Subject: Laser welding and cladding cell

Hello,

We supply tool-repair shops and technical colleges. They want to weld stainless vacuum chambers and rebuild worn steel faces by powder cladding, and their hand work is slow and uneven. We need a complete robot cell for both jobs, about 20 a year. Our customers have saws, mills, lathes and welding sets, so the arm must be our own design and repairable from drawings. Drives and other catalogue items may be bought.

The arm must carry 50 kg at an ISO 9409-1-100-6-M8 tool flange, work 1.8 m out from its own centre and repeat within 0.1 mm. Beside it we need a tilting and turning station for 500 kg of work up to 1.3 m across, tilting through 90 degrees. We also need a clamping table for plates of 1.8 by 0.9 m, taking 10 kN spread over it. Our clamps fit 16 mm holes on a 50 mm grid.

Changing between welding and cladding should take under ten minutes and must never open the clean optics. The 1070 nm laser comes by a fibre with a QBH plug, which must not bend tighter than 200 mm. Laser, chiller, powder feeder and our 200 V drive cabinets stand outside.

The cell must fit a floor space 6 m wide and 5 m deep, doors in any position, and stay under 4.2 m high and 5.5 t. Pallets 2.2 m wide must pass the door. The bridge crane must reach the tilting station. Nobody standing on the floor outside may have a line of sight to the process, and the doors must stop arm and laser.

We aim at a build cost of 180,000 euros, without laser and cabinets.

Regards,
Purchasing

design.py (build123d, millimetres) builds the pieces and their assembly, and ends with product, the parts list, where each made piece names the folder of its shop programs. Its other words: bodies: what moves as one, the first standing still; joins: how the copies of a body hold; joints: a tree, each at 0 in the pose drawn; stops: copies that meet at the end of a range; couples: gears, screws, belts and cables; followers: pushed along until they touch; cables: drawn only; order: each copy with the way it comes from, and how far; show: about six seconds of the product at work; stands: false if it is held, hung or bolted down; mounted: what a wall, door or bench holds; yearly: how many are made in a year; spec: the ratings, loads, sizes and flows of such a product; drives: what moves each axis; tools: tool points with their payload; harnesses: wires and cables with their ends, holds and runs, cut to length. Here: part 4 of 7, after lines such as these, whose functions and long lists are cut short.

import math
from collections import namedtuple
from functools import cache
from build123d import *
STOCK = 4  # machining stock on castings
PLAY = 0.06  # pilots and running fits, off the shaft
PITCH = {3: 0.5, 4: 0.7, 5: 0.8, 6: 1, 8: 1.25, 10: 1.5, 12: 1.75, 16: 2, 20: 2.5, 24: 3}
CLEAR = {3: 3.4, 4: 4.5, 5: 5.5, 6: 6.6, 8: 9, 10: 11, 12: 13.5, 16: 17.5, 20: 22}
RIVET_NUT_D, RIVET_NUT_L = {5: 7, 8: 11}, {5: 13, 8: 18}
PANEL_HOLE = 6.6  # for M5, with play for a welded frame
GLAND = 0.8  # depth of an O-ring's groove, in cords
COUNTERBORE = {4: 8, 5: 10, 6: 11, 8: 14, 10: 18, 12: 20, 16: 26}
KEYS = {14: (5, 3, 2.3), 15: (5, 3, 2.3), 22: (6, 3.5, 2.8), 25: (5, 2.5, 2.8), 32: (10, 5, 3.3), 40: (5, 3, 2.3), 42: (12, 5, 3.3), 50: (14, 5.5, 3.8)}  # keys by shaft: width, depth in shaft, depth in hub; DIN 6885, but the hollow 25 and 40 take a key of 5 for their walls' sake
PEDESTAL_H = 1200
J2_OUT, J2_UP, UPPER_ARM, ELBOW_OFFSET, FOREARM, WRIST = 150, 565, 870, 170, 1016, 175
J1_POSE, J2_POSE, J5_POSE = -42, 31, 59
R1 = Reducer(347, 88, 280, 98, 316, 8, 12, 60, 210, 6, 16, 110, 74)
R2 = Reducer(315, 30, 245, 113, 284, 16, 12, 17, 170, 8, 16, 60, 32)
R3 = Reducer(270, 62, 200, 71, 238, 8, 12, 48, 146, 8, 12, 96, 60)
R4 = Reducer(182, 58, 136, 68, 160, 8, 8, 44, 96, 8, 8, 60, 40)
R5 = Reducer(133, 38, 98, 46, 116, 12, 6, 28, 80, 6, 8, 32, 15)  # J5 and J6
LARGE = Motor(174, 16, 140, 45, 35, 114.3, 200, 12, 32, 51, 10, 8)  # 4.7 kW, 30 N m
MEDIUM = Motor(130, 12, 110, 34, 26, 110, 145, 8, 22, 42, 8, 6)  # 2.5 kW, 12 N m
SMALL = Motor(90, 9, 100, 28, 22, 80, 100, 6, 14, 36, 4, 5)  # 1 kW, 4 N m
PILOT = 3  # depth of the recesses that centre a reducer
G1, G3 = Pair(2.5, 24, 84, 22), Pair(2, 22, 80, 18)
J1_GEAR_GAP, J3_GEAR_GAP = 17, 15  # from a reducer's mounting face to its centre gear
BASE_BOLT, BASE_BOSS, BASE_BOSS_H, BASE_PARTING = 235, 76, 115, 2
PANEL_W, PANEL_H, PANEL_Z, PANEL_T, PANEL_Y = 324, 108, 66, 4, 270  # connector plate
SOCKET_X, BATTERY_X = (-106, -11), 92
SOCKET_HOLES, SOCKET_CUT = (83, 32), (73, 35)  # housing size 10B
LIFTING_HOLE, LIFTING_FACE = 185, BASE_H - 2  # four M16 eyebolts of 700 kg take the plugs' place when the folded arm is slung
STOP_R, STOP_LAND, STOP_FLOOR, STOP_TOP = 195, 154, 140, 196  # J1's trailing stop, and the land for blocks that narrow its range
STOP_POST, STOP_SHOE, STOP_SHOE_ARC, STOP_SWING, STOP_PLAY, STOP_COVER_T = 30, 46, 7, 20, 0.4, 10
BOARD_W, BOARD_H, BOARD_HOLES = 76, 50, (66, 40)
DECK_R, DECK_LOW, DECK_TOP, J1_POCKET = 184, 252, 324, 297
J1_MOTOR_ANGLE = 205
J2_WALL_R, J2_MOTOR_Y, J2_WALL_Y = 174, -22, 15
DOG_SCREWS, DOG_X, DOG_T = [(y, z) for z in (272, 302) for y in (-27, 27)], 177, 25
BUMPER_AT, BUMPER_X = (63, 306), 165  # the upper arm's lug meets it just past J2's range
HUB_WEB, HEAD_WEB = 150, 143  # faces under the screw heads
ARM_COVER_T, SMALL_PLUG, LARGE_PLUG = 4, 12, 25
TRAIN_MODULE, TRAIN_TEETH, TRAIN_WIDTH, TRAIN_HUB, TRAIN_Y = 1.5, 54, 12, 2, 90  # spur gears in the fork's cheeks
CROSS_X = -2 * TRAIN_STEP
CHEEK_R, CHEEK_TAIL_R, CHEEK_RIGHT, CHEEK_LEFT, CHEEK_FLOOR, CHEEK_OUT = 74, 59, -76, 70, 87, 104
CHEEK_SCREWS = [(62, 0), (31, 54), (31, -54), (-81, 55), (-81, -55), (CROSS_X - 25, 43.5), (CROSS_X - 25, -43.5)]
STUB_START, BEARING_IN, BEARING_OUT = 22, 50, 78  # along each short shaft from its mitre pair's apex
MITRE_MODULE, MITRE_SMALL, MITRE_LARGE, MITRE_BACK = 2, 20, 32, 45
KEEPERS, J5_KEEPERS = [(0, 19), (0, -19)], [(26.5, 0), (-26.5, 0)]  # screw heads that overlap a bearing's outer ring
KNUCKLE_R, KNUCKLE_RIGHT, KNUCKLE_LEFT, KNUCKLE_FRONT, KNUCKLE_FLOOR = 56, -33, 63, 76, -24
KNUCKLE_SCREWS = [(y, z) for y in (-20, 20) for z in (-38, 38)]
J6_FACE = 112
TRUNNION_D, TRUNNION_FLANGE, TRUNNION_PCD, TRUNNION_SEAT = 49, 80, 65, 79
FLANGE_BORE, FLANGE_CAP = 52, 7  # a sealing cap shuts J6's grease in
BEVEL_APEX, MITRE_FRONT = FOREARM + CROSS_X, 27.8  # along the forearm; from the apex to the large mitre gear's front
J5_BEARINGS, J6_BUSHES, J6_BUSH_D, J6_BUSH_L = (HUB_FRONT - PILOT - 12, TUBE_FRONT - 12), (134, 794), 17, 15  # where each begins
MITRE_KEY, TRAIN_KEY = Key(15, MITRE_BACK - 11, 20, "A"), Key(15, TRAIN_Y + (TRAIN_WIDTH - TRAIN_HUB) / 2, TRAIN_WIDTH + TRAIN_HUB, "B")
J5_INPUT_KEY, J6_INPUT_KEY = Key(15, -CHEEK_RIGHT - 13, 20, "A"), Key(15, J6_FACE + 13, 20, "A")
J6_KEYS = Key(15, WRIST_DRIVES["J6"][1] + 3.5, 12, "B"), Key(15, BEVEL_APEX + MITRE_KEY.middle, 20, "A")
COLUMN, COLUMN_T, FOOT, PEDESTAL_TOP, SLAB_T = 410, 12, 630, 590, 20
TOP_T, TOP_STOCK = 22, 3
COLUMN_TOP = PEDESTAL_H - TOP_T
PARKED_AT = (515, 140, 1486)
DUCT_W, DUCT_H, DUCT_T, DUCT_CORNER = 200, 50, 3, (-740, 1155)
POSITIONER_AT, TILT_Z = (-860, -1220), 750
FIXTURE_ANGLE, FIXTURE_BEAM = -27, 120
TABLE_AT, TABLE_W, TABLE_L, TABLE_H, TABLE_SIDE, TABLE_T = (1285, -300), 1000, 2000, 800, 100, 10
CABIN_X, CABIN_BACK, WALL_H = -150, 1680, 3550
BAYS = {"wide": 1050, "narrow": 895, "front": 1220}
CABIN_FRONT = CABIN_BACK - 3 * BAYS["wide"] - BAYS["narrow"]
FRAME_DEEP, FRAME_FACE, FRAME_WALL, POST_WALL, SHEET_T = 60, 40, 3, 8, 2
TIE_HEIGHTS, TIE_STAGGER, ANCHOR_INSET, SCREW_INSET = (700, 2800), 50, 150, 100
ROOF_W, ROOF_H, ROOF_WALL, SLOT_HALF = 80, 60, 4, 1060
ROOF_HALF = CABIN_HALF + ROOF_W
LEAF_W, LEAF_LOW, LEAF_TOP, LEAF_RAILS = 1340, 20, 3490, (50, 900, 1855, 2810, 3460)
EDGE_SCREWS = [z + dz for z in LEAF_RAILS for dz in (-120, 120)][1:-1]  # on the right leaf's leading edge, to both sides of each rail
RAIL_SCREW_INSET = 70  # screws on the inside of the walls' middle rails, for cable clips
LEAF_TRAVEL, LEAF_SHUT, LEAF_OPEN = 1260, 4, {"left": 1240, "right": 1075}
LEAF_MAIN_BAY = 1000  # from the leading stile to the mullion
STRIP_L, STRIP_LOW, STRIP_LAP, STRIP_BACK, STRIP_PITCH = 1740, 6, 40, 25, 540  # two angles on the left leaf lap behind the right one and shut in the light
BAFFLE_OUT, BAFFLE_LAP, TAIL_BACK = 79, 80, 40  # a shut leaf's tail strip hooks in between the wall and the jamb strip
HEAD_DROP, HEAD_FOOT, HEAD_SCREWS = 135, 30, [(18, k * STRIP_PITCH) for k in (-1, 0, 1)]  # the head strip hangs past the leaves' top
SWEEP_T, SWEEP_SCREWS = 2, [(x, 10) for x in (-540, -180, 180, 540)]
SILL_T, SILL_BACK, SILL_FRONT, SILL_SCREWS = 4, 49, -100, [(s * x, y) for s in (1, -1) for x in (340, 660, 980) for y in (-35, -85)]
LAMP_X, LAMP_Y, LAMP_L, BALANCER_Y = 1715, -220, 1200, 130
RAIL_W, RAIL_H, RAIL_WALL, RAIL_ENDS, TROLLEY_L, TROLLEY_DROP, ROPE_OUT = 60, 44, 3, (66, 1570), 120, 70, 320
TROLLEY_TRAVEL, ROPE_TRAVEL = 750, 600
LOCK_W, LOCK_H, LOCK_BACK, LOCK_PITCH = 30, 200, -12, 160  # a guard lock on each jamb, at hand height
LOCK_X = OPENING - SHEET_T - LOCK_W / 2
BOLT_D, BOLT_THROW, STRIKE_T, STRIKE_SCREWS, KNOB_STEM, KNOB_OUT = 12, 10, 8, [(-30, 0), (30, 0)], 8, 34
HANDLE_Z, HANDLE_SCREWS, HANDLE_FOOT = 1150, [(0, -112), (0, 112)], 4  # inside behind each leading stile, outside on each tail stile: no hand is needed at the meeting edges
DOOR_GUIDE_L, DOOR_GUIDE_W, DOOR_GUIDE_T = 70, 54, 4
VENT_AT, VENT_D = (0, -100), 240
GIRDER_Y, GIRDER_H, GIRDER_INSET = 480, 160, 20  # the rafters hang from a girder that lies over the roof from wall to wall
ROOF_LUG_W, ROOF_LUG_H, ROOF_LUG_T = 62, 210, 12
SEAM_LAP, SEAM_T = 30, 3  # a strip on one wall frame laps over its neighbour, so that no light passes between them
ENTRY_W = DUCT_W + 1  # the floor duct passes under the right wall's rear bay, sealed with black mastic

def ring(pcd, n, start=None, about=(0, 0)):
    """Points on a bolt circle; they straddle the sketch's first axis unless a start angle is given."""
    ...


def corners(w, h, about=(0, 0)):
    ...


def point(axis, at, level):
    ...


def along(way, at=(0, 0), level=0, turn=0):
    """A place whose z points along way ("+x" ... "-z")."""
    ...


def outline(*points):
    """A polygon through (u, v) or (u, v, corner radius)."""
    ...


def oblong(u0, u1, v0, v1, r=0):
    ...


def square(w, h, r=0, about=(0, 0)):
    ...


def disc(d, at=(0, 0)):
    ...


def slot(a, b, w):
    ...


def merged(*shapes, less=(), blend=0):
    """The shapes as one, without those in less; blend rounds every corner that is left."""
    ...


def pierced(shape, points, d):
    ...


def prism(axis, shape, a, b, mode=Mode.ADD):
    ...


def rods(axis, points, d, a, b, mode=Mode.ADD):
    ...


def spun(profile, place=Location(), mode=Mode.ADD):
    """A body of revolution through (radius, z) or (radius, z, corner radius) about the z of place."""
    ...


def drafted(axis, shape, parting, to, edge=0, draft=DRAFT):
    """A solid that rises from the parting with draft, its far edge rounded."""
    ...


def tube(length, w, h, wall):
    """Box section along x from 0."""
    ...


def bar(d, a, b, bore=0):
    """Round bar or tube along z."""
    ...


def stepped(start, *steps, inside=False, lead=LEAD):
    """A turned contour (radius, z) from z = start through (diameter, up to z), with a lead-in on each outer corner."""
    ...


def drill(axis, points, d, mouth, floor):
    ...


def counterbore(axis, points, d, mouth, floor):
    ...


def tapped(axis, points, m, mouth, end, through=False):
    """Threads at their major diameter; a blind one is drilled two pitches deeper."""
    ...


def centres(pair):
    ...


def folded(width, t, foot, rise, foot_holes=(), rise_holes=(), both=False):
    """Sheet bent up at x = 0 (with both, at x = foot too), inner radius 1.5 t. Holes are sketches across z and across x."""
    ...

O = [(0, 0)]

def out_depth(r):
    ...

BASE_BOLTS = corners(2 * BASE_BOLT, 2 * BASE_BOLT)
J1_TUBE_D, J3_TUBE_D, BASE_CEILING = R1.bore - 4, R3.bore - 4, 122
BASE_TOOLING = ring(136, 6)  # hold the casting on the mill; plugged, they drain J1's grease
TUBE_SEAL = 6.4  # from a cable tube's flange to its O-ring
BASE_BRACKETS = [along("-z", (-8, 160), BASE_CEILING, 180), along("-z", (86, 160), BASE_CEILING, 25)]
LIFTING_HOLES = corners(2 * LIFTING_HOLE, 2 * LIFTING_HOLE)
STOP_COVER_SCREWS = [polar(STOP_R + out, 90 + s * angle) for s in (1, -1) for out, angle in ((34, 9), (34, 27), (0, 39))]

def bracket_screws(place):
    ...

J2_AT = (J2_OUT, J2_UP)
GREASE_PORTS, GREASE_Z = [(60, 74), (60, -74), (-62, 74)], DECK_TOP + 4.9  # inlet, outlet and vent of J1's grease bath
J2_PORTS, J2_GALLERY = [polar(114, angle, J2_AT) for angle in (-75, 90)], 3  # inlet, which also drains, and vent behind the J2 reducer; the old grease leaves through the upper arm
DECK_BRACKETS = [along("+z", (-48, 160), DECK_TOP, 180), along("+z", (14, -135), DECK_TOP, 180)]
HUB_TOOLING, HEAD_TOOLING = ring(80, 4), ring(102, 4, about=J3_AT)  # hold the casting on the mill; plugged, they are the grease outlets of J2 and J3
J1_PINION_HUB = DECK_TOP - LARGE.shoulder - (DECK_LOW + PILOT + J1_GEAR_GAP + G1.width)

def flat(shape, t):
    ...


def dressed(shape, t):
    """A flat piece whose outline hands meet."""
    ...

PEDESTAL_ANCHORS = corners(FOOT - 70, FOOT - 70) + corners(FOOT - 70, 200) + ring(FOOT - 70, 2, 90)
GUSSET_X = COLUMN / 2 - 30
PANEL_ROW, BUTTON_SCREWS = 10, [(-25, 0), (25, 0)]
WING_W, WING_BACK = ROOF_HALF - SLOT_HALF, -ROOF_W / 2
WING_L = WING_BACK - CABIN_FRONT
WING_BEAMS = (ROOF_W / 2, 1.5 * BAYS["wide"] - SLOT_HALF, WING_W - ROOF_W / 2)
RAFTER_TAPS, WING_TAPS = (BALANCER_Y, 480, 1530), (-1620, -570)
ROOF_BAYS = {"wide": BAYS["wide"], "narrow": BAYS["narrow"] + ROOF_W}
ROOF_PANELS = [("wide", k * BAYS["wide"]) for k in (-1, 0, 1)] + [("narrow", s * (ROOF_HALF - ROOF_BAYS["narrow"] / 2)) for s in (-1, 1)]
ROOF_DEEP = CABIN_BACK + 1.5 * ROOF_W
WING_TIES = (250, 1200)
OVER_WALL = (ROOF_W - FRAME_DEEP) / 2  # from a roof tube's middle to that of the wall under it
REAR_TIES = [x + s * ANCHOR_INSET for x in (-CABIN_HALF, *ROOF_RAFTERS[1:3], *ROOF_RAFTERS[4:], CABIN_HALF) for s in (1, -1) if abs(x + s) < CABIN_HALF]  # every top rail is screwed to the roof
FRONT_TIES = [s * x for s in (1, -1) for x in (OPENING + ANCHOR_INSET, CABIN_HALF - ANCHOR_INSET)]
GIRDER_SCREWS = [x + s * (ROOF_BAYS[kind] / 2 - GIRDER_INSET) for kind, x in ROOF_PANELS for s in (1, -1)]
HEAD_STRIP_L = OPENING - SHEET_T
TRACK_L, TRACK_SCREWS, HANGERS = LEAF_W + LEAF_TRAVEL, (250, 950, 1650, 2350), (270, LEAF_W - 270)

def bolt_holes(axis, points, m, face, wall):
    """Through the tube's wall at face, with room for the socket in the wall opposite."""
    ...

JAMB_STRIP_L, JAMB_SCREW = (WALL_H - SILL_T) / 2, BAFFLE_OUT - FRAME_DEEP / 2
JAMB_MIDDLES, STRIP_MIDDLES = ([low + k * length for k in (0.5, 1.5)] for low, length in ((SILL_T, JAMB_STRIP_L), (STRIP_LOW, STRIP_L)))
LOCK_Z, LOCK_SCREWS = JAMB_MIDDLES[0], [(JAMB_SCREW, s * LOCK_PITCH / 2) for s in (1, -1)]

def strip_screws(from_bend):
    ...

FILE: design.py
def make_corner_post():
    with BuildPart() as p:
        tube(WALL_H, FRAME_DEEP, FRAME_DEEP, POST_WALL)
        for axis, stagger in (("z", 0), ("y", TIE_STAGGER)):
            for s in (1, -1):
                tapped(axis, [(z + stagger, 0) for z in TIE_HEIGHTS], 8, s * FRAME_DEEP / 2, s * (FRAME_DEEP / 2 - POST_WALL), through=True)
    return p.part


def make_seam_strip():
    with BuildPart() as p:
        prism("z", oblong(-SEAM_LAP, SEAM_LAP, -SEAM_T, 0), 0, WALL_H)
    return p.part


def make_corner_strip():
    """Covers the seams on both sides of a corner post."""
    with BuildPart() as p:
        prism("z", outline((0, 0), (SEAM_LAP, 0), (SEAM_LAP, SEAM_T), (SEAM_T, SEAM_T), (SEAM_T, SEAM_LAP), (0, SEAM_LAP)), 0, WALL_H)
    return p.part


def wall_rail(bay, inside=()):
    with BuildPart() as p:
        tube(bay - 2 * FRAME_FACE, FRAME_DEEP, FRAME_FACE, FRAME_WALL)
        bolt_holes("z", [(x - FRAME_FACE, 0) for x in (ANCHOR_INSET, bay - ANCHOR_INSET)], 8, FRAME_FACE / 2, FRAME_WALL)
        drill("y", [(x - FRAME_FACE, z) for x in (SCREW_INSET, bay - SCREW_INSET) for z in (-PANEL_ROW, PANEL_ROW)], RIVET_NUT_D[5], FRAME_DEEP / 2, FRAME_DEEP / 2 - FRAME_WALL)
        if inside:
            drill("y", [(x - FRAME_FACE, 0) for x in inside], RIVET_NUT_D[5], -FRAME_DEEP / 2, FRAME_WALL - FRAME_DEEP / 2)
    return p.part


RAIL_STEP = (WALL_H - FRAME_FACE) / 2


def wall_panel_screws(bay):
    return corners(bay - 2 * SCREW_INSET, RAIL_STEP - 2 * PANEL_ROW)


def panel(w, h, screws):
    return dressed(pierced(square(w, h, 2), screws, PANEL_HOLE), SHEET_T)


def wall_panel(bay):
    return panel(bay - 2, RAIL_STEP - 1, wall_panel_screws(bay))


def make_wide_rail():
    return wall_rail(BAYS["wide"])


def make_narrow_rail():
    return wall_rail(BAYS["narrow"])


def make_wide_middle_rail():
    return wall_rail(BAYS["wide"], (RAIL_SCREW_INSET, BAYS["wide"] - RAIL_SCREW_INSET))


def make_narrow_middle_rail():
    return wall_rail(BAYS["narrow"], (RAIL_SCREW_INSET, BAYS["narrow"] - RAIL_SCREW_INSET))


def make_front_rail():
    return wall_rail(BAYS["front"], [BAYS["front"] / 2 + dx for dx, _ in BUTTON_SCREWS])


ENTRY_BAY = (BAYS["wide"] - ENTRY_W) / 2 + FRAME_FACE
ENTRY_SCREWS = [(s * (BAYS["wide"] / 2 - ENTRY_BAY + SCREW_INSET), RAIL_STEP / 2 - PANEL_ROW) for s in (1, -1)]


def make_entry_rail():
    return wall_rail(ENTRY_BAY)


def make_entry_panel():
    """Its +y edge is the lower one."""
    floor = (RAIL_STEP + FRAME_FACE) / 2
    shape = merged(square(BAYS["wide"] - 2, RAIL_STEP - 1, 2), less=[oblong(-ENTRY_W / 2, ENTRY_W / 2, floor - DUCT_H - 0.5, floor, 7)])
    return dressed(pierced(shape, wall_panel_screws(BAYS["wide"]) + ENTRY_SCREWS, PANEL_HOLE), SHEET_T)


def make_wide_panel():
    return wall_panel(BAYS["wide"])


def make_narrow_panel():
    return wall_panel(BAYS["narrow"])


def make_front_panel():
    return wall_panel(BAYS["front"])


def roof_tube(length, above=(), below=(), sideways=(), ahead=(), mates=-1, more=(), h=ROOF_H):
    """Holes for rivet nuts above, below and ahead, and for bolts sideways. Each of more is (thread, points, +1 on top or -1 underneath)."""
    level = (ROOF_H - h) / 2  # the roof's middle: all tubes lie on the walls with their undersides
    with BuildPart() as p:
        tube(length, ROOF_W, h, ROOF_WALL)
        for m, points, side in ((5, [(x, 0) for x in above], 1), (8, [(x, y) for x in below for y in (-OVER_WALL, OVER_WALL)], -1), *more):
            if points:
                drill("z", points, RIVET_NUT_D[m], side * h / 2, side * (h / 2 - ROOF_WALL))
        if sideways:
            bolt_holes("y", [(x, level) for x in sideways], 12, mates * ROOF_W / 2, ROOF_WALL)
        if ahead:
            drill("y", [(x, level + 12) for x in ahead], RIVET_NUT_D[8], -ROOF_W / 2, ROOF_WALL - ROOF_W / 2)
    return p.part


def roof_panel_screws(kind):
    return corners(ROOF_BAYS[kind] - 2 * SCREW_INSET, ROOF_DEEP - ROOF_W)


WING_PANEL_SCREWS = corners(WING_W - ROOF_W, WING_L / 2 - 300)


PANEL_NUTS = [ROOF_HALF + x + dx for kind, x in ROOF_PANELS for dx, _ in roof_panel_screws(kind)[:2]]
WING_BOLTS = [ROOF_HALF + s * (SLOT_HALF + x) for s in (1, -1) for x in WING_TIES]


def make_roof_beam():
    return roof_tube(2 * ROOF_HALF, above=PANEL_NUTS, sideways=WING_BOLTS)


def make_rear_roof_beam():
    return roof_tube(2 * ROOF_HALF, above=PANEL_NUTS, more=[(8, [(ROOF_HALF + x, -OVER_WALL) for x in REAR_TIES], -1)])


def make_roof_girder():
    with BuildPart() as p:
        tube(2 * ROOF_HALF, ROOF_W, GIRDER_H, ROOF_WALL)
        bolt_holes("z", [(ROOF_HALF + x, 0) for x in GIRDER_SCREWS], 8, -GIRDER_H / 2, ROOF_WALL)
    return p.part


def make_roof_lug():
    """The rear roof is slung by four of these, round its centre of gravity."""
    return flat(pierced(square(ROOF_LUG_W, ROOF_LUG_H, 6, (0, ROOF_LUG_H / 2)), [(0, ROOF_LUG_H - ROOF_LUG_W / 2)], 22), ROOF_LUG_T)


def make_door_header():
    """Of the girder's tube, so that the shut leaves hang plumb. Carries the tracks and the head strips, and ties the front walls' tops."""
    large = [(ROOF_HALF + x, OVER_WALL) for x in FRONT_TIES]
    small = [(ROOF_HALF + s * HEAD_STRIP_L / 2 + x, ROOF_W / 2 - BAFFLE_OUT + y) for s in (1, -1) for y, x in HEAD_SCREWS]
    return roof_tube(2 * ROOF_HALF, sideways=WING_BOLTS, mates=1, ahead=[ROOF_HALF + s * (LEAF_SHUT + x) for s in (1, -1) for x in TRACK_SCREWS], more=[(8, large, -1), (5, small, -1)], h=GIRDER_H)


def make_rafter():
    return roof_tube(CABIN_BACK - ROOF_W / 2, below=[y - ROOF_W / 2 for y in RAFTER_TAPS], more=[(8, [(GIRDER_Y - ROOF_W / 2, s * GIRDER_INSET) for s in (1, -1)], 1)])


def make_wing_beam():
    return roof_tube(WING_L - 2 * ROOF_W, above=[k * WING_L / 4 + y - ROOF_W for k in (1, 3) for _, y in WING_PANEL_SCREWS[1:3]], below=[y - CABIN_FRONT - ROOF_W for y in WING_TAPS])


def make_wing_end():
    return roof_tube(WING_W, sideways=WING_TIES)


def make_wing_strut():
    return roof_tube(WING_BEAMS[1] - WING_BEAMS[0] - ROOF_W)


def roof_panel(kind, *openings):
    girder = [disc(CLEAR[10], (s * (ROOF_BAYS[kind] / 2 - GIRDER_INSET), GIRDER_Y - (ROOF_DEEP - ROOF_W) / 2)) for s in (1, -1)]
    return dressed(merged(pierced(square(ROOF_BAYS[kind] - 1, ROOF_DEEP - 1, 2), roof_panel_screws(kind), PANEL_HOLE), less=[*girder, *openings]), SHEET_T)


def make_wide_roof_panel():
    return roof_panel("wide")


def make_vent_roof_panel():
    return roof_panel("wide", disc(VENT_D + 0.2, VENT_AT))


def make_narrow_roof_panel():
    return roof_panel("narrow")


def make_wing_panel():
    return panel(WING_W - 1, WING_L / 2 - 1, WING_PANEL_SCREWS)


def make_vent_collar():
    with BuildPart() as p:
        bar(VENT_D, -25, 100, VENT_D - 6)
    return p.part


def make_lamp():
    with BuildPart() as p:
        add(drafted("z", square(110, LAMP_L, 40), -4, -90, 30, 4))
        for y in (BALANCER_Y - LAMP_Y, WING_TAPS[1] - LAMP_Y):
            prism("z", pierced(square(290, 30, 6, (0, y)), [(s * 130, y) for s in (1, -1)], CLEAR[8]), -4, 0)
    return p.part


def make_balancer_rail():
    """A C rail along y under a rafter, closed at both ends, with a stop that catches the trolley at the rear of its travel."""
    (front, back), inner, stop = RAIL_ENDS, RAIL_W / 2 - RAIL_WALL, BALANCER_Y + TROLLEY_L / 2 + TROLLEY_TRAVEL
    with BuildPart() as p:
        prism("y", oblong(-RAIL_W / 2, RAIL_W / 2, -RAIL_H, 0, 4), front, back)
        for a, b in ((BALANCER_Y - TROLLEY_L / 2, stop), (stop + 30, back - 4)):
            prism("y", merged(oblong(-inner, inner, RAIL_WALL - RAIL_H, -RAIL_WALL), oblong(-10, 10, -RAIL_H - 1, -RAIL_H / 2)), a, b, Mode.SUBTRACT)
        drill("z", [(0, y) for y in RAFTER_TAPS[1:]], CLEAR[8], 0, -RAIL_WALL)
    return p.part


def make_balancer_trolley():
    inner = RAIL_W / 2 - RAIL_WALL - 0.2
    with BuildPart() as p:
        prism("y", merged(oblong(-inner, inner, RAIL_WALL + 0.05 - RAIL_H, -RAIL_WALL - 0.2), less=[square(20, 28)]), -TROLLEY_L / 2, TROLLEY_L / 2)
        prism("z", square(18, 50, 3), -TROLLEY_DROP, -RAIL_H / 2)
        prism("z", square(50, 50, 5), -TROLLEY_DROP, -RAIL_H - 4)
        drill("z", O, 8, -TROLLEY_DROP, 20 - TROLLEY_DROP)
    return p.part


def make_balancer():
    with BuildPart() as p:
        spun([(0, -40), (60, -40), (105, -25, 12), (105, 25, 12), (60, 40), (0, 40)], along("+y", (0, -215)))
        rods("y", [(0, -215)], 44, -48, 48)
        rods("y", [(0, -215)], 96, -43, 43)
        rods("z", O, 24, -120, -TROLLEY_DROP)
        rods("z", O, 8, -TROLLEY_DROP, 16 - TROLLEY_DROP)
    return p.part


LEAF_FIELDS = list(zip(LEAF_RAILS, LEAF_RAILS[1:]))
LEAF_LAP, LEAF_INSIDE = 17, LEAF_W - 2 * FRAME_DEEP
LEAF_END_BAY = LEAF_INSIDE - LEAF_MAIN_BAY - FRAME_DEEP
STRIKE_X = LOCK_X - LEAF_SHUT - LEAF_W / 2
LEAF_BAYS = {LEAF_MAIN_BAY: (LEAF_MAIN_BAY - LEAF_INSIDE) / 2, LEAF_END_BAY: (LEAF_INSIDE - LEAF_END_BAY) / 2}  # width: middle, in the right leaf


def leaf_screws(field, bay):
    return corners(bay - 40, field[1] - field[0] - FRAME_DEEP + LEAF_LAP)


def leaf_panel(field, bay=LEAF_MAIN_BAY):
    return panel(bay + 2 * 6, field[1] - field[0] - FRAME_DEEP + 2 * LEAF_LAP, leaf_screws(field, bay))


def leaf_upright(length, strips=False, handles=(), edge=False):
    """Drilled for a strip on its -z face, for screws on its +z face, and for a handle on each (axis, face)."""
    with BuildPart() as p:
        tube(length, FRAME_FACE, FRAME_DEEP, FRAME_WALL)
        if strips:
            drill("z", [(z + y - LEAF_LOW, 0) for z in STRIP_MIDDLES for _, y in strip_screws(0)], RIVET_NUT_D[5], -FRAME_DEEP / 2, FRAME_WALL - FRAME_DEEP / 2)
        if edge:
            drill("z", [(z - LEAF_LOW, 0) for z in EDGE_SCREWS], RIVET_NUT_D[5], FRAME_DEEP / 2, FRAME_DEEP / 2 - FRAME_WALL)
        for axis, face in handles:
            drill(axis, [(HANDLE_Z + z - LEAF_LOW, 0) for _, z in HANDLE_SCREWS], RIVET_NUT_D[5], face, face - math.copysign(FRAME_WALL, face))
    return p.part


def mullion(field):
    return leaf_upright(field[1] - field[0] - FRAME_DEEP)


def make_leaf_stile():
    return leaf_upright(LEAF_TOP - LEAF_LOW, handles=[("z", -FRAME_DEEP / 2)], edge=True)


def make_meeting_stile():
    return leaf_upright(LEAF_TOP - LEAF_LOW, strips=True, handles=[("z", FRAME_DEEP / 2)])


def make_tail_stile():
    return leaf_upright(LEAF_TOP - LEAF_LOW, strips=True, handles=[("y", s * FRAME_FACE / 2) for s in (1, -1)])


def make_kick_mullion():
    return mullion(LEAF_FIELDS[0])


def make_middle_mullion():
    return mullion(LEAF_FIELDS[1])


def make_top_mullion():
    return mullion(LEAF_FIELDS[3])


def make_kick_end_panel():
    return leaf_panel(LEAF_FIELDS[0], LEAF_END_BAY)


def make_middle_end_panel():
    return leaf_panel(LEAF_FIELDS[1], LEAF_END_BAY)


def make_top_end_panel():
    return leaf_panel(LEAF_FIELDS[3], LEAF_END_BAY)


def angle_strip(length, foot, rise, screws):
    with BuildPart() as p:
        folded(length, SHEET_T, foot, rise, [disc(PANEL_HOLE, at) for at in screws])
    return p.part


def make_lap_strip():
    return angle_strip(STRIP_L, STRIP_BACK + FRAME_FACE / 2 - 2, STRIP_LAP, strip_screws(STRIP_BACK))


def make_tail_strip():
    return angle_strip(STRIP_L, TAIL_BACK + FRAME_FACE / 2 - 2, BAFFLE_LAP, strip_screws(TAIL_BACK))


def make_jamb_strip():
    return angle_strip(JAMB_STRIP_L, JAMB_SCREW + 15, BAFFLE_LAP, strip_screws(JAMB_SCREW) + LOCK_SCREWS)


def make_head_strip():
    return angle_strip(HEAD_STRIP_L, HEAD_FOOT, HEAD_DROP, HEAD_SCREWS)


def leaf_rail(lowest=False, strike=False):
    """Drilled for either leaf."""
    columns = sorted({LEAF_INSIDE / 2 + s * (middle + x) for bay, middle in LEAF_BAYS.items() for x, _ in leaf_screws(LEAF_FIELDS[0], bay) for s in (1, -1)})
    with BuildPart() as p:
        tube(LEAF_INSIDE, FRAME_FACE, FRAME_DEEP, FRAME_WALL)
        drill("y", [(x, s * (FRAME_DEEP - LEAF_LAP) / 2) for x in columns for s in (1, -1)], RIVET_NUT_D[5], -FRAME_FACE / 2, FRAME_WALL - FRAME_FACE / 2)
        if lowest:
            drill("z", [(LEAF_INSIDE / 2 + x, y) for x, y in SWEEP_SCREWS], RIVET_NUT_D[5], -FRAME_DEEP / 2, FRAME_WALL - FRAME_DEEP / 2)
        elif strike:
            drill("y", [(LEAF_INSIDE / 2 + s * STRIKE_X + x, LOCK_Z - LEAF_RAILS[1]) for s in (1, -1) for x, _ in STRIKE_SCREWS], RIVET_NUT_D[5], FRAME_FACE / 2, FRAME_FACE / 2 - FRAME_WALL)
        else:
            bolt_holes("z", [(x - FRAME_DEEP, 0) for x in HANGERS], 8, FRAME_DEEP / 2, FRAME_WALL)
    return p.part


def make_leaf_rail():
    return leaf_rail()


def make_kick_rail():
    return leaf_rail(lowest=True)


def make_lock_rail():
    return leaf_rail(strike=True)


def make_door_handle():
    """A bow along y on two feet."""
    leg, high = HANDLE_SCREWS[1][1] - 22, 55
    with BuildPart() as p:
        with BuildLine(Plane.YZ):
            FilletPolyline((-leg, 0), (-leg, high), (leg, high), (leg, 0), radius=25)
        with BuildSketch(Pos(0, -leg)):
            Circle(10)
        sweep()
        for at in HANDLE_SCREWS:
            prism("z", pierced(slot((0, math.copysign(leg, at[1])), at, 26), [at], CLEAR[5]), 0, HANDLE_FOOT)
    return p.part


def make_door_sweep():
    """Two lips that reach down to the threshold."""
    half, drop = FRAME_FACE / 2 - 3, SILL_T - LEAF_LOW
    with BuildPart() as p:
        prism("x", merged(oblong(-half, half, drop, 0), less=[oblong(SWEEP_T - half, half - SWEEP_T, drop, -SWEEP_T)]), -LEAF_W / 2, LEAF_W / 2)
        drill("z", SWEEP_SCREWS, PANEL_HOLE, 0, -SWEEP_T)
    return p.part


def make_leaf_kick_panel():
    return leaf_panel(LEAF_FIELDS[0])


def make_leaf_sign_panel():
    return leaf_panel(LEAF_FIELDS[1])


def make_leaf_panel():
    return leaf_panel(LEAF_FIELDS[2])


def make_leaf_top_panel():
    return leaf_panel(LEAF_FIELDS[3])


def make_door_track():
    """Along x about its middle, closed at both ends. Its dampers, which slow a leaf to a crawl over the last 100, stay undrawn."""
    lugs = [(x - TRACK_L / 2, 42) for x in TRACK_SCREWS]
    with BuildPart() as p:
        prism("x", oblong(-30, 30, -50, -10), -TRACK_L / 2, TRACK_L / 2)
        prism("x", merged(oblong(-26, 26, -46, -14), oblong(-11, 11, -51, -40)), 20 - TRACK_L / 2, TRACK_L / 2 - 20, Mode.SUBTRACT)
        for x, z in lugs:
            prism("y", pierced(oblong(x - 25, x + 25, -12, 58), [(x, z)], CLEAR[8]), 24, 30)
    return p.part


def make_door_carriage():
    with BuildPart() as p:
        prism("x", oblong(-25.8, 25.8, -45.95, -14.2), 20 - LEAF_W / 2, LEAF_W / 2 - 20)
        for x in HANGERS:
            prism("z", square(60, 20, 3, (x - LEAF_W / 2, 0)), LEAF_TOP - WALL_H, -40)
        drill("z", [(x - LEAF_W / 2, 0) for x in HANGERS], 8, LEAF_TOP - WALL_H, LEAF_TOP - WALL_H + 24)
    return p.part


def make_stop_button():
    """Mushroom button in its box, hung from a rail."""
    with BuildPart() as p:
        prism("z", pierced(oblong(-36, 36, -170, 12, 5), BUTTON_SCREWS, PANEL_HOLE), 0, 3)
        add(drafted("z", square(70, 70, 8, (0, -134)), 3, 58, 4))
        spun([(0, 58), (12, 58), (12, 74), (20, 74), (20, 88, 8), (0, 88)], Pos(0, -134))
    return p.part


LOCK_NOSE, BOLT_L = -BAFFLE_OUT, 36 + BOLT_THROW


def make_door_switch():
    """Reads the coded strike and shoots its bolt into it; the solenoid stays undrawn."""
    with BuildPart() as p:
        prism("x", pierced(oblong(LOCK_NOSE, LOCK_BACK, -LOCK_H / 2, LOCK_H / 2, 4), [(LOCK_NOSE + y, z) for y, z in LOCK_SCREWS], CLEAR[5]), -LOCK_W / 2, LOCK_W / 2)
        drill("y", O, BOLT_D + PLAY, LOCK_NOSE, LOCK_NOSE + 30)
        drill("y", O, BOLT_D + 6 + PLAY, LOCK_NOSE + 30, LOCK_NOSE + BOLT_L)
        drill("y", O, KNOB_STEM + PLAY, LOCK_NOSE + BOLT_L, LOCK_BACK)
    return p.part


def make_lock_bolt():
    with BuildPart() as p:
        spun([(0, 0), (BOLT_D / 2 - 1, 0), (BOLT_D / 2, 1), *stepped(1, (BOLT_D, 30 + BOLT_THROW), (BOLT_D + 6, BOLT_L), (KNOB_STEM, KNOB_OUT + 10 - LOCK_NOSE), lead=0)[1:], (0, KNOB_OUT + 10 - LOCK_NOSE)], along("+y", level=LOCK_NOSE))
    return p.part


def make_escape_knob():
    """On the bolt's tail, inside the cabin: a pull draws the bolt with or without power, and so opens both stop channels."""
    with BuildPart() as p:
        spun([(KNOB_STEM / 2, 0), (16, 0, 3), (16, 16, 6), (0, 16), (0, 10), (KNOB_STEM / 2, 10)], along("+y", level=KNOB_OUT))
    return p.part


def make_lock_strike():
    with BuildPart() as p:
        prism("z", pierced(pierced(square(90, 24, 4), O, BOLT_D + 3), STRIKE_SCREWS, CLEAR[5]), 0, STRIKE_T)
        counterbore("z", STRIKE_SCREWS, COUNTERBORE[5], STRIKE_T, STRIKE_T / 2)
    return p.part


def make_door_guide():
    """Keeps a leaf's foot from swinging, from shut to wide open."""
    with BuildPart() as p:
        folded(DOOR_GUIDE_L, DOOR_GUIDE_T, DOOR_GUIDE_W, 40, [disc(CLEAR[8], (DOOR_GUIDE_W / 2, y)) for y in (-22, 22)], both=True)
    return p.part


def make_threshold():
    """One under each track, with a window for the leaf's guide."""
    shape = merged(oblong(-LEAF_SHUT - TRACK_L / 2, LEAF_SHUT + TRACK_L / 2, SILL_FRONT, SILL_BACK, 1), less=[square(DOOR_GUIDE_L + 1, DOOR_GUIDE_W + 1, 0.5)])
    return dressed(pierced(shape, SILL_SCREWS, CLEAR[6]), SILL_T)


# ======== Where each copy stands, in the order in which it goes on
# Screws of arm, heads and positioner go in with threadlocker, and the flanges of grease rooms with liquid sealant; neither is drawn
# Weldments are welded and painted before anything is screwed to them, though one group may list both
pieces, places, place_of, bodies, joins, mounted = {}, {}, {}, {"frame": []}, [], []
YELLOW, NAVY, RED, GREY, CHARCOAL = "#f2cd1c paint", "#141d42 paint", "#9c1c2c paint", "#8f939b paint", "#34353b paint"
S235, S355, C45, CRMO, GEAR_STEEL, INOX, ALU, CAST_ALU, SHEET_ALU = "mild steel S235", "structural steel S355", "steel C45", "alloy steel 42CrMo4", "case-hardening steel 16MnCr5", "stainless steel 304", "aluminium 6061-T6", "aluminium A356", "aluminium 5052-H32"
FLIP, X, Y, Z = Rot(180, 0, 0), Vector(1, 0, 0), Vector(0, 1, 0), Vector(0, 0, 1)
UPRIGHT, WORLD = Rot(0, -90, 0), Location()

BASE = Pos(0, 0, PEDESTAL_H)
TURRET = BASE * Rot(0, 0, J1_POSE - 90)
ARM = TURRET * Pos(J2_OUT, 0, J2_UP) * Rot(0, J2_POSE, 0)
ELBOW = ARM * Pos(0, 0, UPPER_ARM)
FORE = ELBOW * Pos(0, 0, ELBOW_OFFSET)
FORK = FORE * Pos(FOREARM, 0, 0)
KNUCKLE = FORK * Rot(0, J5_POSE, 0)
HEAD = KNUCKLE * Plane((WRIST, 0, 0), Z, -X).location
PARKED = Pos(*PARKED_AT)
POSITIONER = Pos(*POSITIONER_AT)
CRADLE = POSITIONER * Pos(0, 0, TILT_Z)
FACEPLATE = CRADLE * Rot(0, 0, FIXTURE_ANGLE)
TABLE = Pos(*TABLE_AT)
CABIN = Pos(CABIN_X, 0, 0)


def spot(frame, *at):
    return [round(v, 3) for v in (frame * Pos(*at)).position]


def heading(frame, way):
    return [round(v, 6) for v in (frame * Pos(*way)).position - frame.position]


def copies(name, body, where, about):
    pieces[name], names = about, []
    for place in where if isinstance(where, list) else [where]:
        places.setdefault(name, []).append(place)
        names.append(f"{name}-{len(places[name])}")
        place_of[names[-1]] = place
    bodies.setdefault(body, []).extend(names)
    return names


def made(name, body, material, finish, where, **more):
    return copies(name, body, where, {"folder": name.lower().replace(" ", "_"), "material": material, "finish": finish, **more})


def bought(name, body, what, where, **more):
    return copies(name, body, where, {"bought": what, **more})


def threads(m, points, a, b, axis="z", male=False):
    return [{"male": male, "d": m, "pitch": PITCH[m], "from": point(axis, p, a), "to": point(axis, p, b)} for p in points]


def join(kind, these, those):
    """Each of these to each of those."""
    joins.extend([a, b, kind] for a in these for b in those)
    return these


def pairwise(kind, these, those):
    joins.extend([a, b, kind] for a, b in zip(these, those))
    return these


def put(names, frame=None, way=Z, travel=400):
    """A step: the copies come from way in frame, or along their own z."""
    return {"put": names, "from": heading(frame or place_of[names[0]], way), "travel": travel}


def first(names):
    return {"put": names}


def each(names, way=Z, travel=150):
    """Steps for copies that each come along their own way."""
    ways = {}
    for name in names:
        ways.setdefault(tuple(round(v, 4) for v in heading(place_of[name], way)), []).append(name)
    return [put(batch, None, way, travel) for batch in ways.values()]


def singly(steps):
    """One copy a step, where there is no room for them to come together."""
    return [{**step, "put": [name]} for step in steps for name in step["put"]]


def sidelong(steps, frame, *moves):
    """The copies come by these further moves in frame, counted from their place outward."""
    return [{"put": step["put"], "path": [[round(v * step["travel"], 3) for v in step["from"]], *[heading(frame, move) for move in moves]]} for step in steps]


def group(name, steps, frame=WORLD, way=Z, travel=400, path=None):
    move = {"path": [heading(frame, leg) for leg in path]} if path else {"from": heading(frame, way), "travel": travel}
    return [{"group": name, "steps": steps}, {"put": ["@" + name], **move}]


def screws(size, body, where, kind="ISO4762", travel=0):
    name = {"ISO4762": "Cap screw", "ISO7380": "Button screw", "ISO4017": "Bolt"}[kind]
    return each(bought(f"{name} {size}", body, f"{kind} {size}", where, finish="blackened steel" if kind == "ISO4762" else "zinc steel"), Z, travel or int(size.split("x")[1]) + 100)


def on(frame, way, points, level, turn=0):
    return [frame * along(way, p, level, turn) for p in points]


def nuts(m, body, where):
    return each(bought(f"Nut M{m}", body, f"ISO4032 M{m}", where), Z, 100)


def anchors(m, grip, where):
    names = bought(f"Anchor bolt M{m} for {grip}", "frame", f"anchor bolt M{m} for concrete, with nut and washer", where, finish="zinc steel", material="steel", threads=threads(m, O, grip, 0, male=True))
    mounted.extend(names)
    return put(names, WORLD, Z, 150)


def rivet_nuts(m, body, where, tubes):
    """Each is upset behind the tube's wall; it is drawn as a plain sleeve."""
    names = bought(f"Rivet nut M{m}", body, f"knurled steel rivet nut M{m} with a flush head", [place * Pos(0, 0, -RIVET_NUT_L[m]) for place in where], material="steel", finish="zinc steel", threads=threads(m, O, RIVET_NUT_L[m], 0))
    return each(pairwise("crimp", names, tubes), Z, 60)


def o_ring(bore, cord, body, place):
    return bought(f"O ring {bore:.0f}", body, f"ORING {bore:g}x{cord}", place)


def plugs(m, body, where):
    """Their thread is tapered and fine; it is drawn straight and coarse."""
    return put(bought(f"Taper plug M{m}x{m}", body, f"taper socket plug M{m}, precoated with sealant", where, material="steel", finish="blackened steel", threads=threads(m, O, 0, -m, male=True)), travel=40)


def bearing(size, place, inner_body, shaft, outer_body, housing, fit="press"):
    """With "glue", the inner ring is slid on with retaining compound; without a shaft it floats."""
    what = {"6809": "thin ball bearing 61809-2RS, 45 x 58 x 7", "6005": "sealed ball bearing 6005-2RS, 25 x 47 x 12", "6010": "sealed ball bearing 6010-2RS, 50 x 80 x 16"}.get(size, f"BEARING {size}")
    return join(fit, bought(f"Bearing {size} inner ring", inner_body, what, place), shaft) + join("press", bought(f"Bearing {size} outer ring", outer_body, what, place), housing)


def key(body, shaft, k):
    w, deep, _ = KEYS[k.d]
    size = f"{w}x{min(w, 9)}x{k.length}"
    return put(join("press", bought(f"Key {size}", body, f"parallel key DIN 6885 {k.form} {size}", place_of[shaft[0]] * Pos(k.d / 2 - deep, 0, k.middle), material="steel"), shaft), None, X, 60)


def circlip(body, shaft, d, face, way):
    place = place_of[shaft[0]] * along("+z" if way > 0 else "-z", level=face)
    return {"put": bought(f"Circlip {d}", body, f"circlip DIN 471 for a shaft of {d}", place, material="spring steel", finish="blackened steel", flexible=True), "in_place": "opened"}


def meshing(pair, toward, wheel_turn=0):
    """The turn at which a pinion that stands toward that angle meshes with its wheel."""
    return toward + 180 + 180 / pair.pinion + (toward - wheel_turn) * pair.wheel / pair.pinion


REDUCERS = {"J1": (R1, "hollow cycloidal reducer 200C, 34.86:1, 1960 N m", 55600, J1_GEAR_GAP), "J2": (R2, "cycloidal reducer 320E, 129:1, 3136 N m", 44300, J2_WALL_Y - PILOT - J2_MOTOR_Y - LARGE.shoulder),
            "J3": (R3, "hollow cycloidal reducer 120C, 36.75:1, 1176 N m", 19500, J3_GEAR_GAP), "J4": (R4, "hollow cycloidal reducer 182 across, 36.57:1, 265 N m, on crossed rollers for 1700 N m of tilt", 8500, 0),
            "J5": (R5, "cycloidal reducer 25N, 41:1, 245 N m", 3800, 0), "J6": (R5, "cycloidal reducer 25N, 31:1, 245 N m", 3800, 0)}
MOTORS = {LARGE: ("Large", "4.7 kW, 30 N m, 18 A, to 4000 rpm", 24000), MEDIUM: ("Medium", "2.5 kW, 12 N m, 9 A, to 4000 rpm", 14000), SMALL: ("Small", "1 kW, 4 N m, 4.5 A, to 5000 rpm", 5300)}
motor_place, motor_parts, reducer_parts = {}, {}, {}


def reducer(joint, case_body, case_at, out_body, out_at, in_at, finish="black paint"):
    r, what, grams, reach = REDUCERS[joint]
    what, share = what + ", with main bearing and lip seals", 0.15 if r == R2 else 0.38
    case = bought(f"{joint} reducer case", case_body, what, case_at, grams=share * grams, material="steel", finish=finish, threads=threads(r.case_m, ring(r.case_pcd, r.case_n), 0, 16) if joint == "J5" else [])
    out = bought(f"{joint} reducer output", out_body, what, out_at, grams=(0.94 - share) * grams, material="steel", finish="blackened steel", threads=threads(r.out_m, ring(r.out_pcd, r.out_n, 0), r.length, r.length - out_depth(r)))
    hub = bought(f"{joint} reducer input", f"{joint} input", what, in_at, grams=0.06 * grams, material="steel", finish="steel", threads=threads(6, ring(r.in_d - 15, 6), -reach, 14 - reach) if r in (R1, R3) else [])
    reducer_parts[joint] = case + out + hub
    return reducer_parts[joint]


def case_screws(joint, size, body):
    r, place = REDUCERS[joint][0], place_of[reducer_parts[joint][0]]
    return screws(size, body, on(place, "+z", ring(r.case_pcd, r.case_n), r.grip))


def motor(joint, m, body, place, turn, rotor_turn=0, pinion=None, screw=None):
    """The motor with its O-ring and its pinion (distance from the flange, width), then its four screws."""
    size, rating, grams = MOTORS[m]
    what, case, shaft, spins = f"AC servomotor 200 V {rating}, with 24 V brake and absolute encoder", place * Rot(0, 0, turn), place * Rot(0, 0, rotor_turn), f"{joint} rotor"
    parts = (bought(f"{size} motor stator", body, what, case, grams=0.55 * grams, material="steel", finish="black paint")
             + bought(f"{size} motor rotor", spins, what, shaft, grams=0.24 * grams, material="steel", finish="steel", threads=threads(m.end_m, O, m.reach, m.reach - 22))
             + bought(f"{size} motor brake", body, what, case, grams=0.19 * grams, material="steel", finish="black paint")
             + bought(f"{size} motor encoder", body, what, case, grams=0.02 * grams, finish="red plastic"))
    motor_place[joint], motor_parts[joint], steps = (m, case), parts, [first(parts)]
    if pinion:
        at, wide = pinion
        steps += [put(made(f"{joint} pinion", spins, GEAR_STEEL, "steel", shaft * Pos(0, 0, at))), *end_screw(spins, m.shaft, screw, shaft * Pos(0, 0, at + wide))]
    length = {12: 30, 8: 25, 6: 20}[m.m]
    steps.append(put(o_ring(m.pilot, 1.5, body, place * Pos(0, 0, 0.75 * GLAND))))
    return [*group(f"{joint} motor", steps, place, -Z), *screws(f"M{m.m}x{length}", body, on(case, "-z", ring(m.pcd, 4), -m.flange))]


def end_screw(body, shaft, size, place):
    return [put(bought(f"Shaft washer {shaft}", body, f"shaft end washer for a shaft of {shaft}", place, material="steel")), *screws(size, body, place * Pos(0, 0, 3))]


def centre_drive(joint, pair, face):
    """The centre gear on a hollow reducer's sleeve."""
    r, _, _, gap = REDUCERS[joint]
    place = face * Pos(0, 0, -gap) * FLIP
    return [put(made(f"{joint} centre gear", f"{joint} input", GEAR_STEEL, "steel", place)), *screws("M6x25" if joint == "J1" else "M6x20", f"{joint} input", on(place, "+z", ring(r.in_d - 15, 6), pair.width - 8))]


def lip_seal(bore, d, body, place, housing, wide=8):
    # drawn as fitted, without the oversize of its rim and the undersize of its lip
    return put(join("press", bought(f"Lip seal {bore}", body, f"radial shaft seal {bore} x {d} x {wide} NBR", place, material="rubber NBR", finish="black rubber"), housing))


def sealed_tube(joint, d, body, place):
    steps = [first(made(f"{joint} cable tube", body, C45, "blackened steel", place)), put(o_ring(d - 4 * GLAND, 2, body, place * Pos(0, 0, TUBE_SEAL)))]
    return group(f"{joint} cable tube", steps, place, -Z)


def bracket(body, place, name="Cable bracket", size="M6x12"):
    return [put(made(name, body, S235, "zinc steel", place)), *screws(size, body, bracket_screws(place))]


# ---- Pedestal, MAG welded
foot = made("Pedestal foot", "frame", S235, NAVY, WORLD)
column_sides = join("weld", made("Column side", "frame", S235, NAVY, [Rot(0, 0, a) * along("+x", level=COLUMN / 2 - COLUMN_T) for a in (0, 180)]), foot)
column_faces = join("weld", made("Column face", "frame", S235, NAVY, [Rot(0, 0, a) * along("-y", level=COLUMN_T - COLUMN / 2) for a in (0, 180)]), foot + column_sides)
pedestal_top = join("weld", made("Pedestal top", "frame", S235, NAVY, Pos(0, 0, COLUMN_TOP)), column_sides + column_faces)
gussets = join("weld", made("Foot gusset", "frame", S235, NAVY, [Rot(0, 0, a) * along("-y", (COLUMN / 2, SLAB_T), s * GUSSET_X + COLUMN_T / 2) for a in (0, 180, 270, 90) for s in (1, -1)]), foot)
gussets += join("weld", made("Top gusset", "frame", S235, NAVY, [Rot(0, 0, a) * along("-y", (COLUMN / 2, COLUMN_TOP), s * GUSSET_X + COLUMN_T / 2) for a in (0, 180) for s in (1, -1)]), pedestal_top)
pairwise("weld", gussets, [name for name in column_sides + column_faces + column_sides for _ in (1, 2)])
mounted += foot
order = [first(foot), put(column_sides, WORLD, Z, 1300), *each(column_faces), put(pedestal_top), *each(gussets, X), *singly([anchors(20, SLAB_T, [Pos(*at) for at in PEDESTAL_ANCHORS])])]

# ---- J1, built on the turret turned over
J1_FACE = TURRET * along("-z", level=DECK_LOW + PILOT, turn=-J1_MOTOR_ANGLE)
PANEL = BASE * along("+y", (0, PANEL_Z), PANEL_Y, 180)
BOARD = PANEL * Pos(BATTERY_X, -6, PANEL_T - 10) * FLIP
turret = made("Turret", "turret", "ductile iron", YELLOW, TURRET)

j1 = [first(turret), lip_seal(J1_TUBE_D, J1_TUBE_D + 15, "turret", TURRET * along("-z", level=J1_POCKET + 8), turret),
      *group("J1 reducer", [first(reducer("J1", "turret", J1_FACE, "frame", BASE * along("-z", level=DECK_LOW + PILOT), J1_FACE)), *centre_drive("J1", G1, J1_FACE)], J1_FACE),
      *case_screws("J1", "M12x80", "turret"),
      *group("base", [first(made("Base", "frame", "cast iron", CHARCOAL, BASE)), put(made("Trailing stop", "trailing stop", CRMO, "blackened steel", BASE)),
                      put(made("Stop cover", "frame", S355, CHARCOAL, BASE * Pos(0, 0, STOP_LAND))), *screws("M10x30", "frame", on(BASE, "+z", STOP_COVER_SCREWS, STOP_LAND + STOP_COVER_T)),
                      plugs(16, "frame", on(BASE, "+z", LIFTING_HOLES, LIFTING_FACE))], BASE, -Z),
      *screws("M16x65", "frame", on(BASE, "-z", ring(R1.out_pcd, R1.out_n, 0), BASE_CEILING)),
      plugs(8, "frame", on(BASE, "-z", BASE_TOOLING, BASE_CEILING - STOCK)), *sealed_tube("J1", J1_TUBE_D, "frame", BASE * Pos(0, 0, BASE_CEILING)), *screws("M5x16", "frame", on(BASE, "-z", ring(J1_TUBE_D + 18, 3), BASE_CEILING - 5)),
      *[step for place in BASE_BRACKETS for step in bracket("frame", BASE * place, "Long cable bracket")]]
connector_plate = made("Connector plate", "frame", S235, CHARCOAL, PANEL)
# The sockets' pins are numbered axis by axis
MAIN_SOCKET = "heavy-duty bulkhead socket 10B with earth terminal, two 4-way power modules of 830 V 40 A for 1.5 to 6 mm2, and a 25-way module of 4 A for brakes and encoders"
SOCKET = "heavy-duty bulkhead socket 10B with earth terminal, two 12-way power modules of 250 V 10 A for up to 2.5 mm2, and a 25-way module of 4 A for encoders"


def earth_stud(place, sheet):
    return put(join("weld", bought("Earth stud", "frame", "weld-on earth stud M6 with collar, toothed washer and nut", place, material="steel", finish="zinc steel"), sheet), travel=60)


panel_steps = [first(connector_plate), earth_stud(PANEL * Pos(sum(SOCKET_X) / 2, -25) * FLIP, connector_plate),
               put(join("press", bought("Standoff", "frame", "STANDOFF M3x10", on(PANEL, "-z", corners(*BOARD_HOLES, (BATTERY_X, -6)), PANEL_T)), connector_plate), PANEL),
               *[put(bought(name, "frame", what, PANEL * Pos(x, 0, PANEL_T), finish="grey paint", grams=180)) for name, what, x in zip(("Main socket", "Socket"), (MAIN_SOCKET, SOCKET), SOCKET_X)],
               put(bought("Battery box", "frame", "battery box with four D cells, 6 V", PANEL * Pos(BATTERY_X, 0, PANEL_T), finish="black plastic", grams=750)),
               *screws("M4x8", "frame", on(PANEL, "+z", [at for x in SOCKET_X for at in corners(*SOCKET_HOLES, (x, 0))] + corners(100, 20, (BATTERY_X, 0)), PANEL_T + 4)),
               put(made("Backup board", "frame", "FR4", "green plastic", BOARD)), *screws("M3x6", "frame", on(BOARD, "+z", corners(*BOARD_HOLES), 1.6))]
order += [*group("base and turret", j1), *singly(each(bought("Washer M20", "frame", "ISO7089 M20", on(BASE, "+z", BASE_BOLTS, BASE_BOSS_H)), Z, 80)),
          *screws("M20x160", "frame", on(BASE, "+z", BASE_BOLTS, BASE_BOSS_H + 3), "ISO4017"), *nuts(20, "frame", on(BASE, "-z", BASE_BOLTS, -TOP_T)),
          *motor("J1", LARGE, "turret", J1_FACE * Pos(centres(G1), 0, DECK_LOW + PILOT - DECK_TOP), -90, meshing(G1, 0), (LARGE.shoulder + J1_PINION_HUB, G1.width), "M8x20"),
          *[step for place in DECK_BRACKETS for step in bracket("turret", TURRET * place)],
          put(bought("Grease plug", "turret", "sealing screw plug M8", on(TURRET, "+z", GREASE_PORTS, GREASE_Z), material="steel", finish="zinc steel", threads=threads(8, O, 0, -8, male=True)), travel=60),
          put(made("J1 stop dog", "turret", S355, YELLOW, TURRET * along("+x", level=DOG_X))), *screws("M16x45", "turret", on(TURRET, "+x", DOG_SCREWS, DOG_X + DOG_T)),
          put(bought("J2 bumper", "turret", "rubber buffer 40 x 30 with M10 stud", TURRET * along("+x", BUMPER_AT, BUMPER_X), finish="dark grey rubber", grams=70, threads=threads(10, O, 0, -12, male=True)))]

# ---- J2
J2_FACE = TURRET * along("+y", J2_AT, J2_WALL_Y - PILOT)
order += [put(reducer("J2", "turret", J2_FACE, "upper arm", ARM * along("+y", level=J2_WALL_Y - PILOT), J2_FACE)), *case_screws("J2", "M12x35", "turret"), plugs(8, "turret", on(TURRET, "-y", J2_PORTS, J2_MOTOR_Y)),
          *motor("J2", LARGE, "turret", TURRET * along("+y", J2_AT, J2_MOTOR_Y), 90), *screws("M8x40", "J2 rotor", J2_FACE * Pos(0, 0, 40)),
          put(made("Upper arm", "upper arm", "ductile iron", YELLOW, ARM), ARM, Y), *screws("M16x55", "upper arm", on(ARM, "+y", ring(R2.out_pcd, R2.out_n, 0), HUB_WEB)),
          plugs(8, "upper arm", on(ARM, "+y", HUB_TOOLING, HUB_WEB + STOCK)), plugs(16, "upper arm", on(ARM, "+y", O, HUB_WEB + STOCK))]
bodies["J2 rotor"] += bodies.pop("J2 input")


# ---- Wrist
def mitre_gear(body, place, shaft, count=MITRE_SMALL, bore=15):
    return join("press", bought(f"Mitre gear {count} bore {bore}", body, f"hardened mitre gear module {MITRE_MODULE}, {count} teeth, bore {bore} with keyway", place, material="steel", finish="steel"), shaft)


def gear_spacer(body, place, name="Gear spacer"):
    return made(name, body, C45, "steel", place)


def journal(name, body, place, outer_key, carrier, housing):
    """A short shaft with its two bearings, spacer and two keys, pushed into its housing and kept there by two screw heads."""
    shaft = made(name, body, CRMO, "steel", place)
    steps = [first(shaft), put(bearing("6002", place * Pos(0, 0, BEARING_IN), body, shaft, carrier, housing), place, -Z), put(bearing("6002", place * Pos(0, 0, BEARING_OUT), body, shaft, carrier, housing), place),
             put(gear_spacer(body, place), place, -Z), key(body, shaft, MITRE_KEY), key(body, shaft, outer_key)]
    return shaft, group(body, steps, place)


def train_gear(body, shaft):
    return put(join("press", made("Train gear", body, GEAR_STEEL, "steel", place_of[shaft[0]] * Pos(0, 0, TRAIN_Y)), shaft))


def idler(joint, way):
    place, body = FORK * along(way, (CROSS_X / 2, 0), turn=180 / TRAIN_TEETH), f"{joint} idler"
    pin, gear = join("press", made("Idler pin", "forearm", CRMO, "steel", place), fork), made("Idler gear", body, GEAR_STEEL, "steel", place * Pos(0, 0, TRAIN_Y))
    return [put(pin), *group(body, [first(gear), put(bearing("6002", place * Pos(0, 0, TRAIN_Y + 3), "forearm", pin, body, gear))], place)]


def keepers(body, place):
    return screws("M4x8", body, on(place, "+z", KEEPERS, CHEEK_FLOOR), "ISO7380")


SHAFT_TURN = {"J4": 0, "J5": -180 / MITRE_LARGE, "J6": 180 / MITRE_SMALL}
SHAFT = {joint: FORE * along("+x", turn=turn) for joint, turn in SHAFT_TURN.items()}
J5_APEX, J6_APEX = SHAFT["J5"] * Pos(0, 0, BEVEL_APEX) * FLIP, SHAFT["J6"] * Pos(0, 0, BEVEL_APEX)
RIGHT_CROSS, LEFT_CROSS, RIGHT_AXLE, LEFT_AXLE = (FORK * along(way, (x, 0)) for x in (CROSS_X, 0) for way in ("-y", "+y"))
NOSE, J6_INPUT = KNUCKLE * along("+x"), KNUCKLE * along("+x", turn=180 / MITRE_SMALL + J5_POSE)
fork, knuckle = made("Wrist fork", "forearm", CAST_ALU, YELLOW, FORK), made("Knuckle", "wrist", ALU, YELLOW, KNUCKLE)
trunnion, j6_housing = made("Trunnion", "forearm", CRMO, "steel", LEFT_AXLE), made("J6 housing", "wrist", ALU, YELLOW, NOSE)
j5_shaft, j6_shaft = made("J5 shaft", "J5 shaft", CRMO, "steel", SHAFT["J5"]), made("J6 shaft", "J6 shaft", CRMO, "steel", SHAFT["J6"])
j5_input = made("J5 input shaft", "J5 input", CRMO, "steel", RIGHT_AXLE)
j5_cross, j5_cross_steps = journal("Cross shaft", "J5 cross shaft", RIGHT_CROSS, TRAIN_KEY, "forearm", fork)
j6_cross, j6_cross_steps = journal("Cross shaft", "J6 cross shaft", LEFT_CROSS, TRAIN_KEY, "forearm", fork)
j6_axle, j6_axle_steps = journal("Cross shaft", "J6 axle", LEFT_AXLE, TRAIN_KEY, "forearm", trunnion)
j6_input, j6_input_steps = journal("J6 input shaft", "J6 input", J6_INPUT, J6_INPUT_KEY, "wrist", j6_housing)
shaft_bushes = join("press", bought("Wrapped bush", "J5 shaft", "wrapped PTFE bush 15 x 17 x 15", [SHAFT["J5"] * along("-z", level=J6_BUSHES[0] + J6_BUSH_L), SHAFT["J5"] * Pos(0, 0, J6_BUSHES[1])], material="bronze"), j5_shaft)
wrist = [first(fork), *group("J6 shaft", [first(j6_shaft), key("J6 shaft", j6_shaft, J6_KEYS[1]), put(mitre_gear("J6 shaft", J6_APEX, j6_shaft)), put(gear_spacer("J6 shaft", J6_APEX)),
                                          put(bearing("6002", FORK * along("+x", level=CROSS_X + BEARING_IN), "J6 shaft", j6_shaft, "forearm", fork))], FORK, -X),
         put(mitre_gear("J6 cross shaft", LEFT_CROSS, j6_cross), FORK, -X, 900), *j6_cross_steps, *keepers("forearm", LEFT_CROSS),
         put(mitre_gear("J5 cross shaft", RIGHT_CROSS, j5_cross, MITRE_LARGE), FORK, -X, 900), *j5_cross_steps, *keepers("forearm", RIGHT_CROSS),
         *group("knuckle", [first(knuckle), put(bearing("6809", LEFT_AXLE * Pos(0, 0, KNUCKLE_LEFT - 7), "forearm", trunnion, "wrist", knuckle)),
                            put(reducer("J5", "forearm", LEFT_AXLE * Pos(0, 0, CHEEK_RIGHT), "wrist", KNUCKLE * along("+y", level=CHEEK_RIGHT), LEFT_AXLE * Pos(0, 0, CHEEK_RIGHT), YELLOW), FORK, -Y),
                            *screws("M8x50", "wrist", on(KNUCKLE, "+y", ring(R5.out_pcd, R5.out_n, 0)[1:], KNUCKLE_RIGHT + PILOT + 35))], FORK, path=[(0, 3, 0), (300, 0, 0)]),
         *screws("M6x20", "forearm", on(FORK, "-y", ring(R5.case_pcd, R5.case_n), CHEEK_RIGHT - 7)),
         # The J5 input shaft and its gear are pressed against a mandrel that comes through the trunnion's bore and the knuckle's floor
         *group("J5 input", [first(join("press", j5_input, reducer_parts["J5"][2:])), key("J5 input", j5_input, J5_INPUT_KEY), key("J5 input", j5_input, TRAIN_KEY)], FORK, -Y), train_gear("J5 input", j5_input),
         *group("trunnion", [first(trunnion), *j6_axle_steps, *keepers("forearm", LEFT_AXLE), put(mitre_gear("J6 axle", LEFT_AXLE, j6_axle), None, -Z)], FORK, Y),
         *screws("M5x12", "forearm", on(FORK, "+y", ring(TRUNNION_PCD, 4), TRUNNION_SEAT + 3)),
         train_gear("J5 cross shaft", j5_cross), *idler("J5", "-y"), train_gear("J6 axle", j6_axle), train_gear("J6 cross shaft", j6_cross), *idler("J6", "+y"),
         *each(made("Cheek cover", "forearm", SHEET_ALU, YELLOW, [side * Pos(0, 0, CHEEK_OUT) for side in (RIGHT_AXLE, LEFT_AXLE)])),
         *screws("M5x12", "forearm", [place for side in (RIGHT_AXLE, LEFT_AXLE) for place in on(side, "+z", CHEEK_SCREWS, CHEEK_OUT + ARM_COVER_T)], "ISO7380"),
         *group("J6 housing", [first(j6_housing), *j6_input_steps, *keepers("wrist", NOSE), put(mitre_gear("J6 input", J6_INPUT, j6_input), None, -Z)], NOSE),
         *screws("M8x40", "wrist", on(NOSE, "+z", KNUCKLE_SCREWS, KNUCKLE_FRONT + 24)),
         put(reducer("J6", "wrist", NOSE * Pos(0, 0, J6_FACE), "flange", NOSE * Pos(0, 0, J6_FACE), J6_INPUT * Pos(0, 0, J6_FACE), YELLOW)), *case_screws("J6", "M6x40", "wrist"),
         put(flange := made("Tool flange", "flange", C45, "blackened steel", NOSE)), *screws("M8x20", "flange", on(NOSE, "+z", ring(R5.out_pcd, R5.out_n, 0), J6_FACE + R5.length + 8)),
         put(join("press", bought("Sealing cap", "flange", f"end cap seal {FLANGE_BORE} x {FLANGE_CAP} NBR", NOSE * Pos(0, 0, J6_FACE + R5.length + 3), material="rubber NBR", finish="black rubber"), flange))]
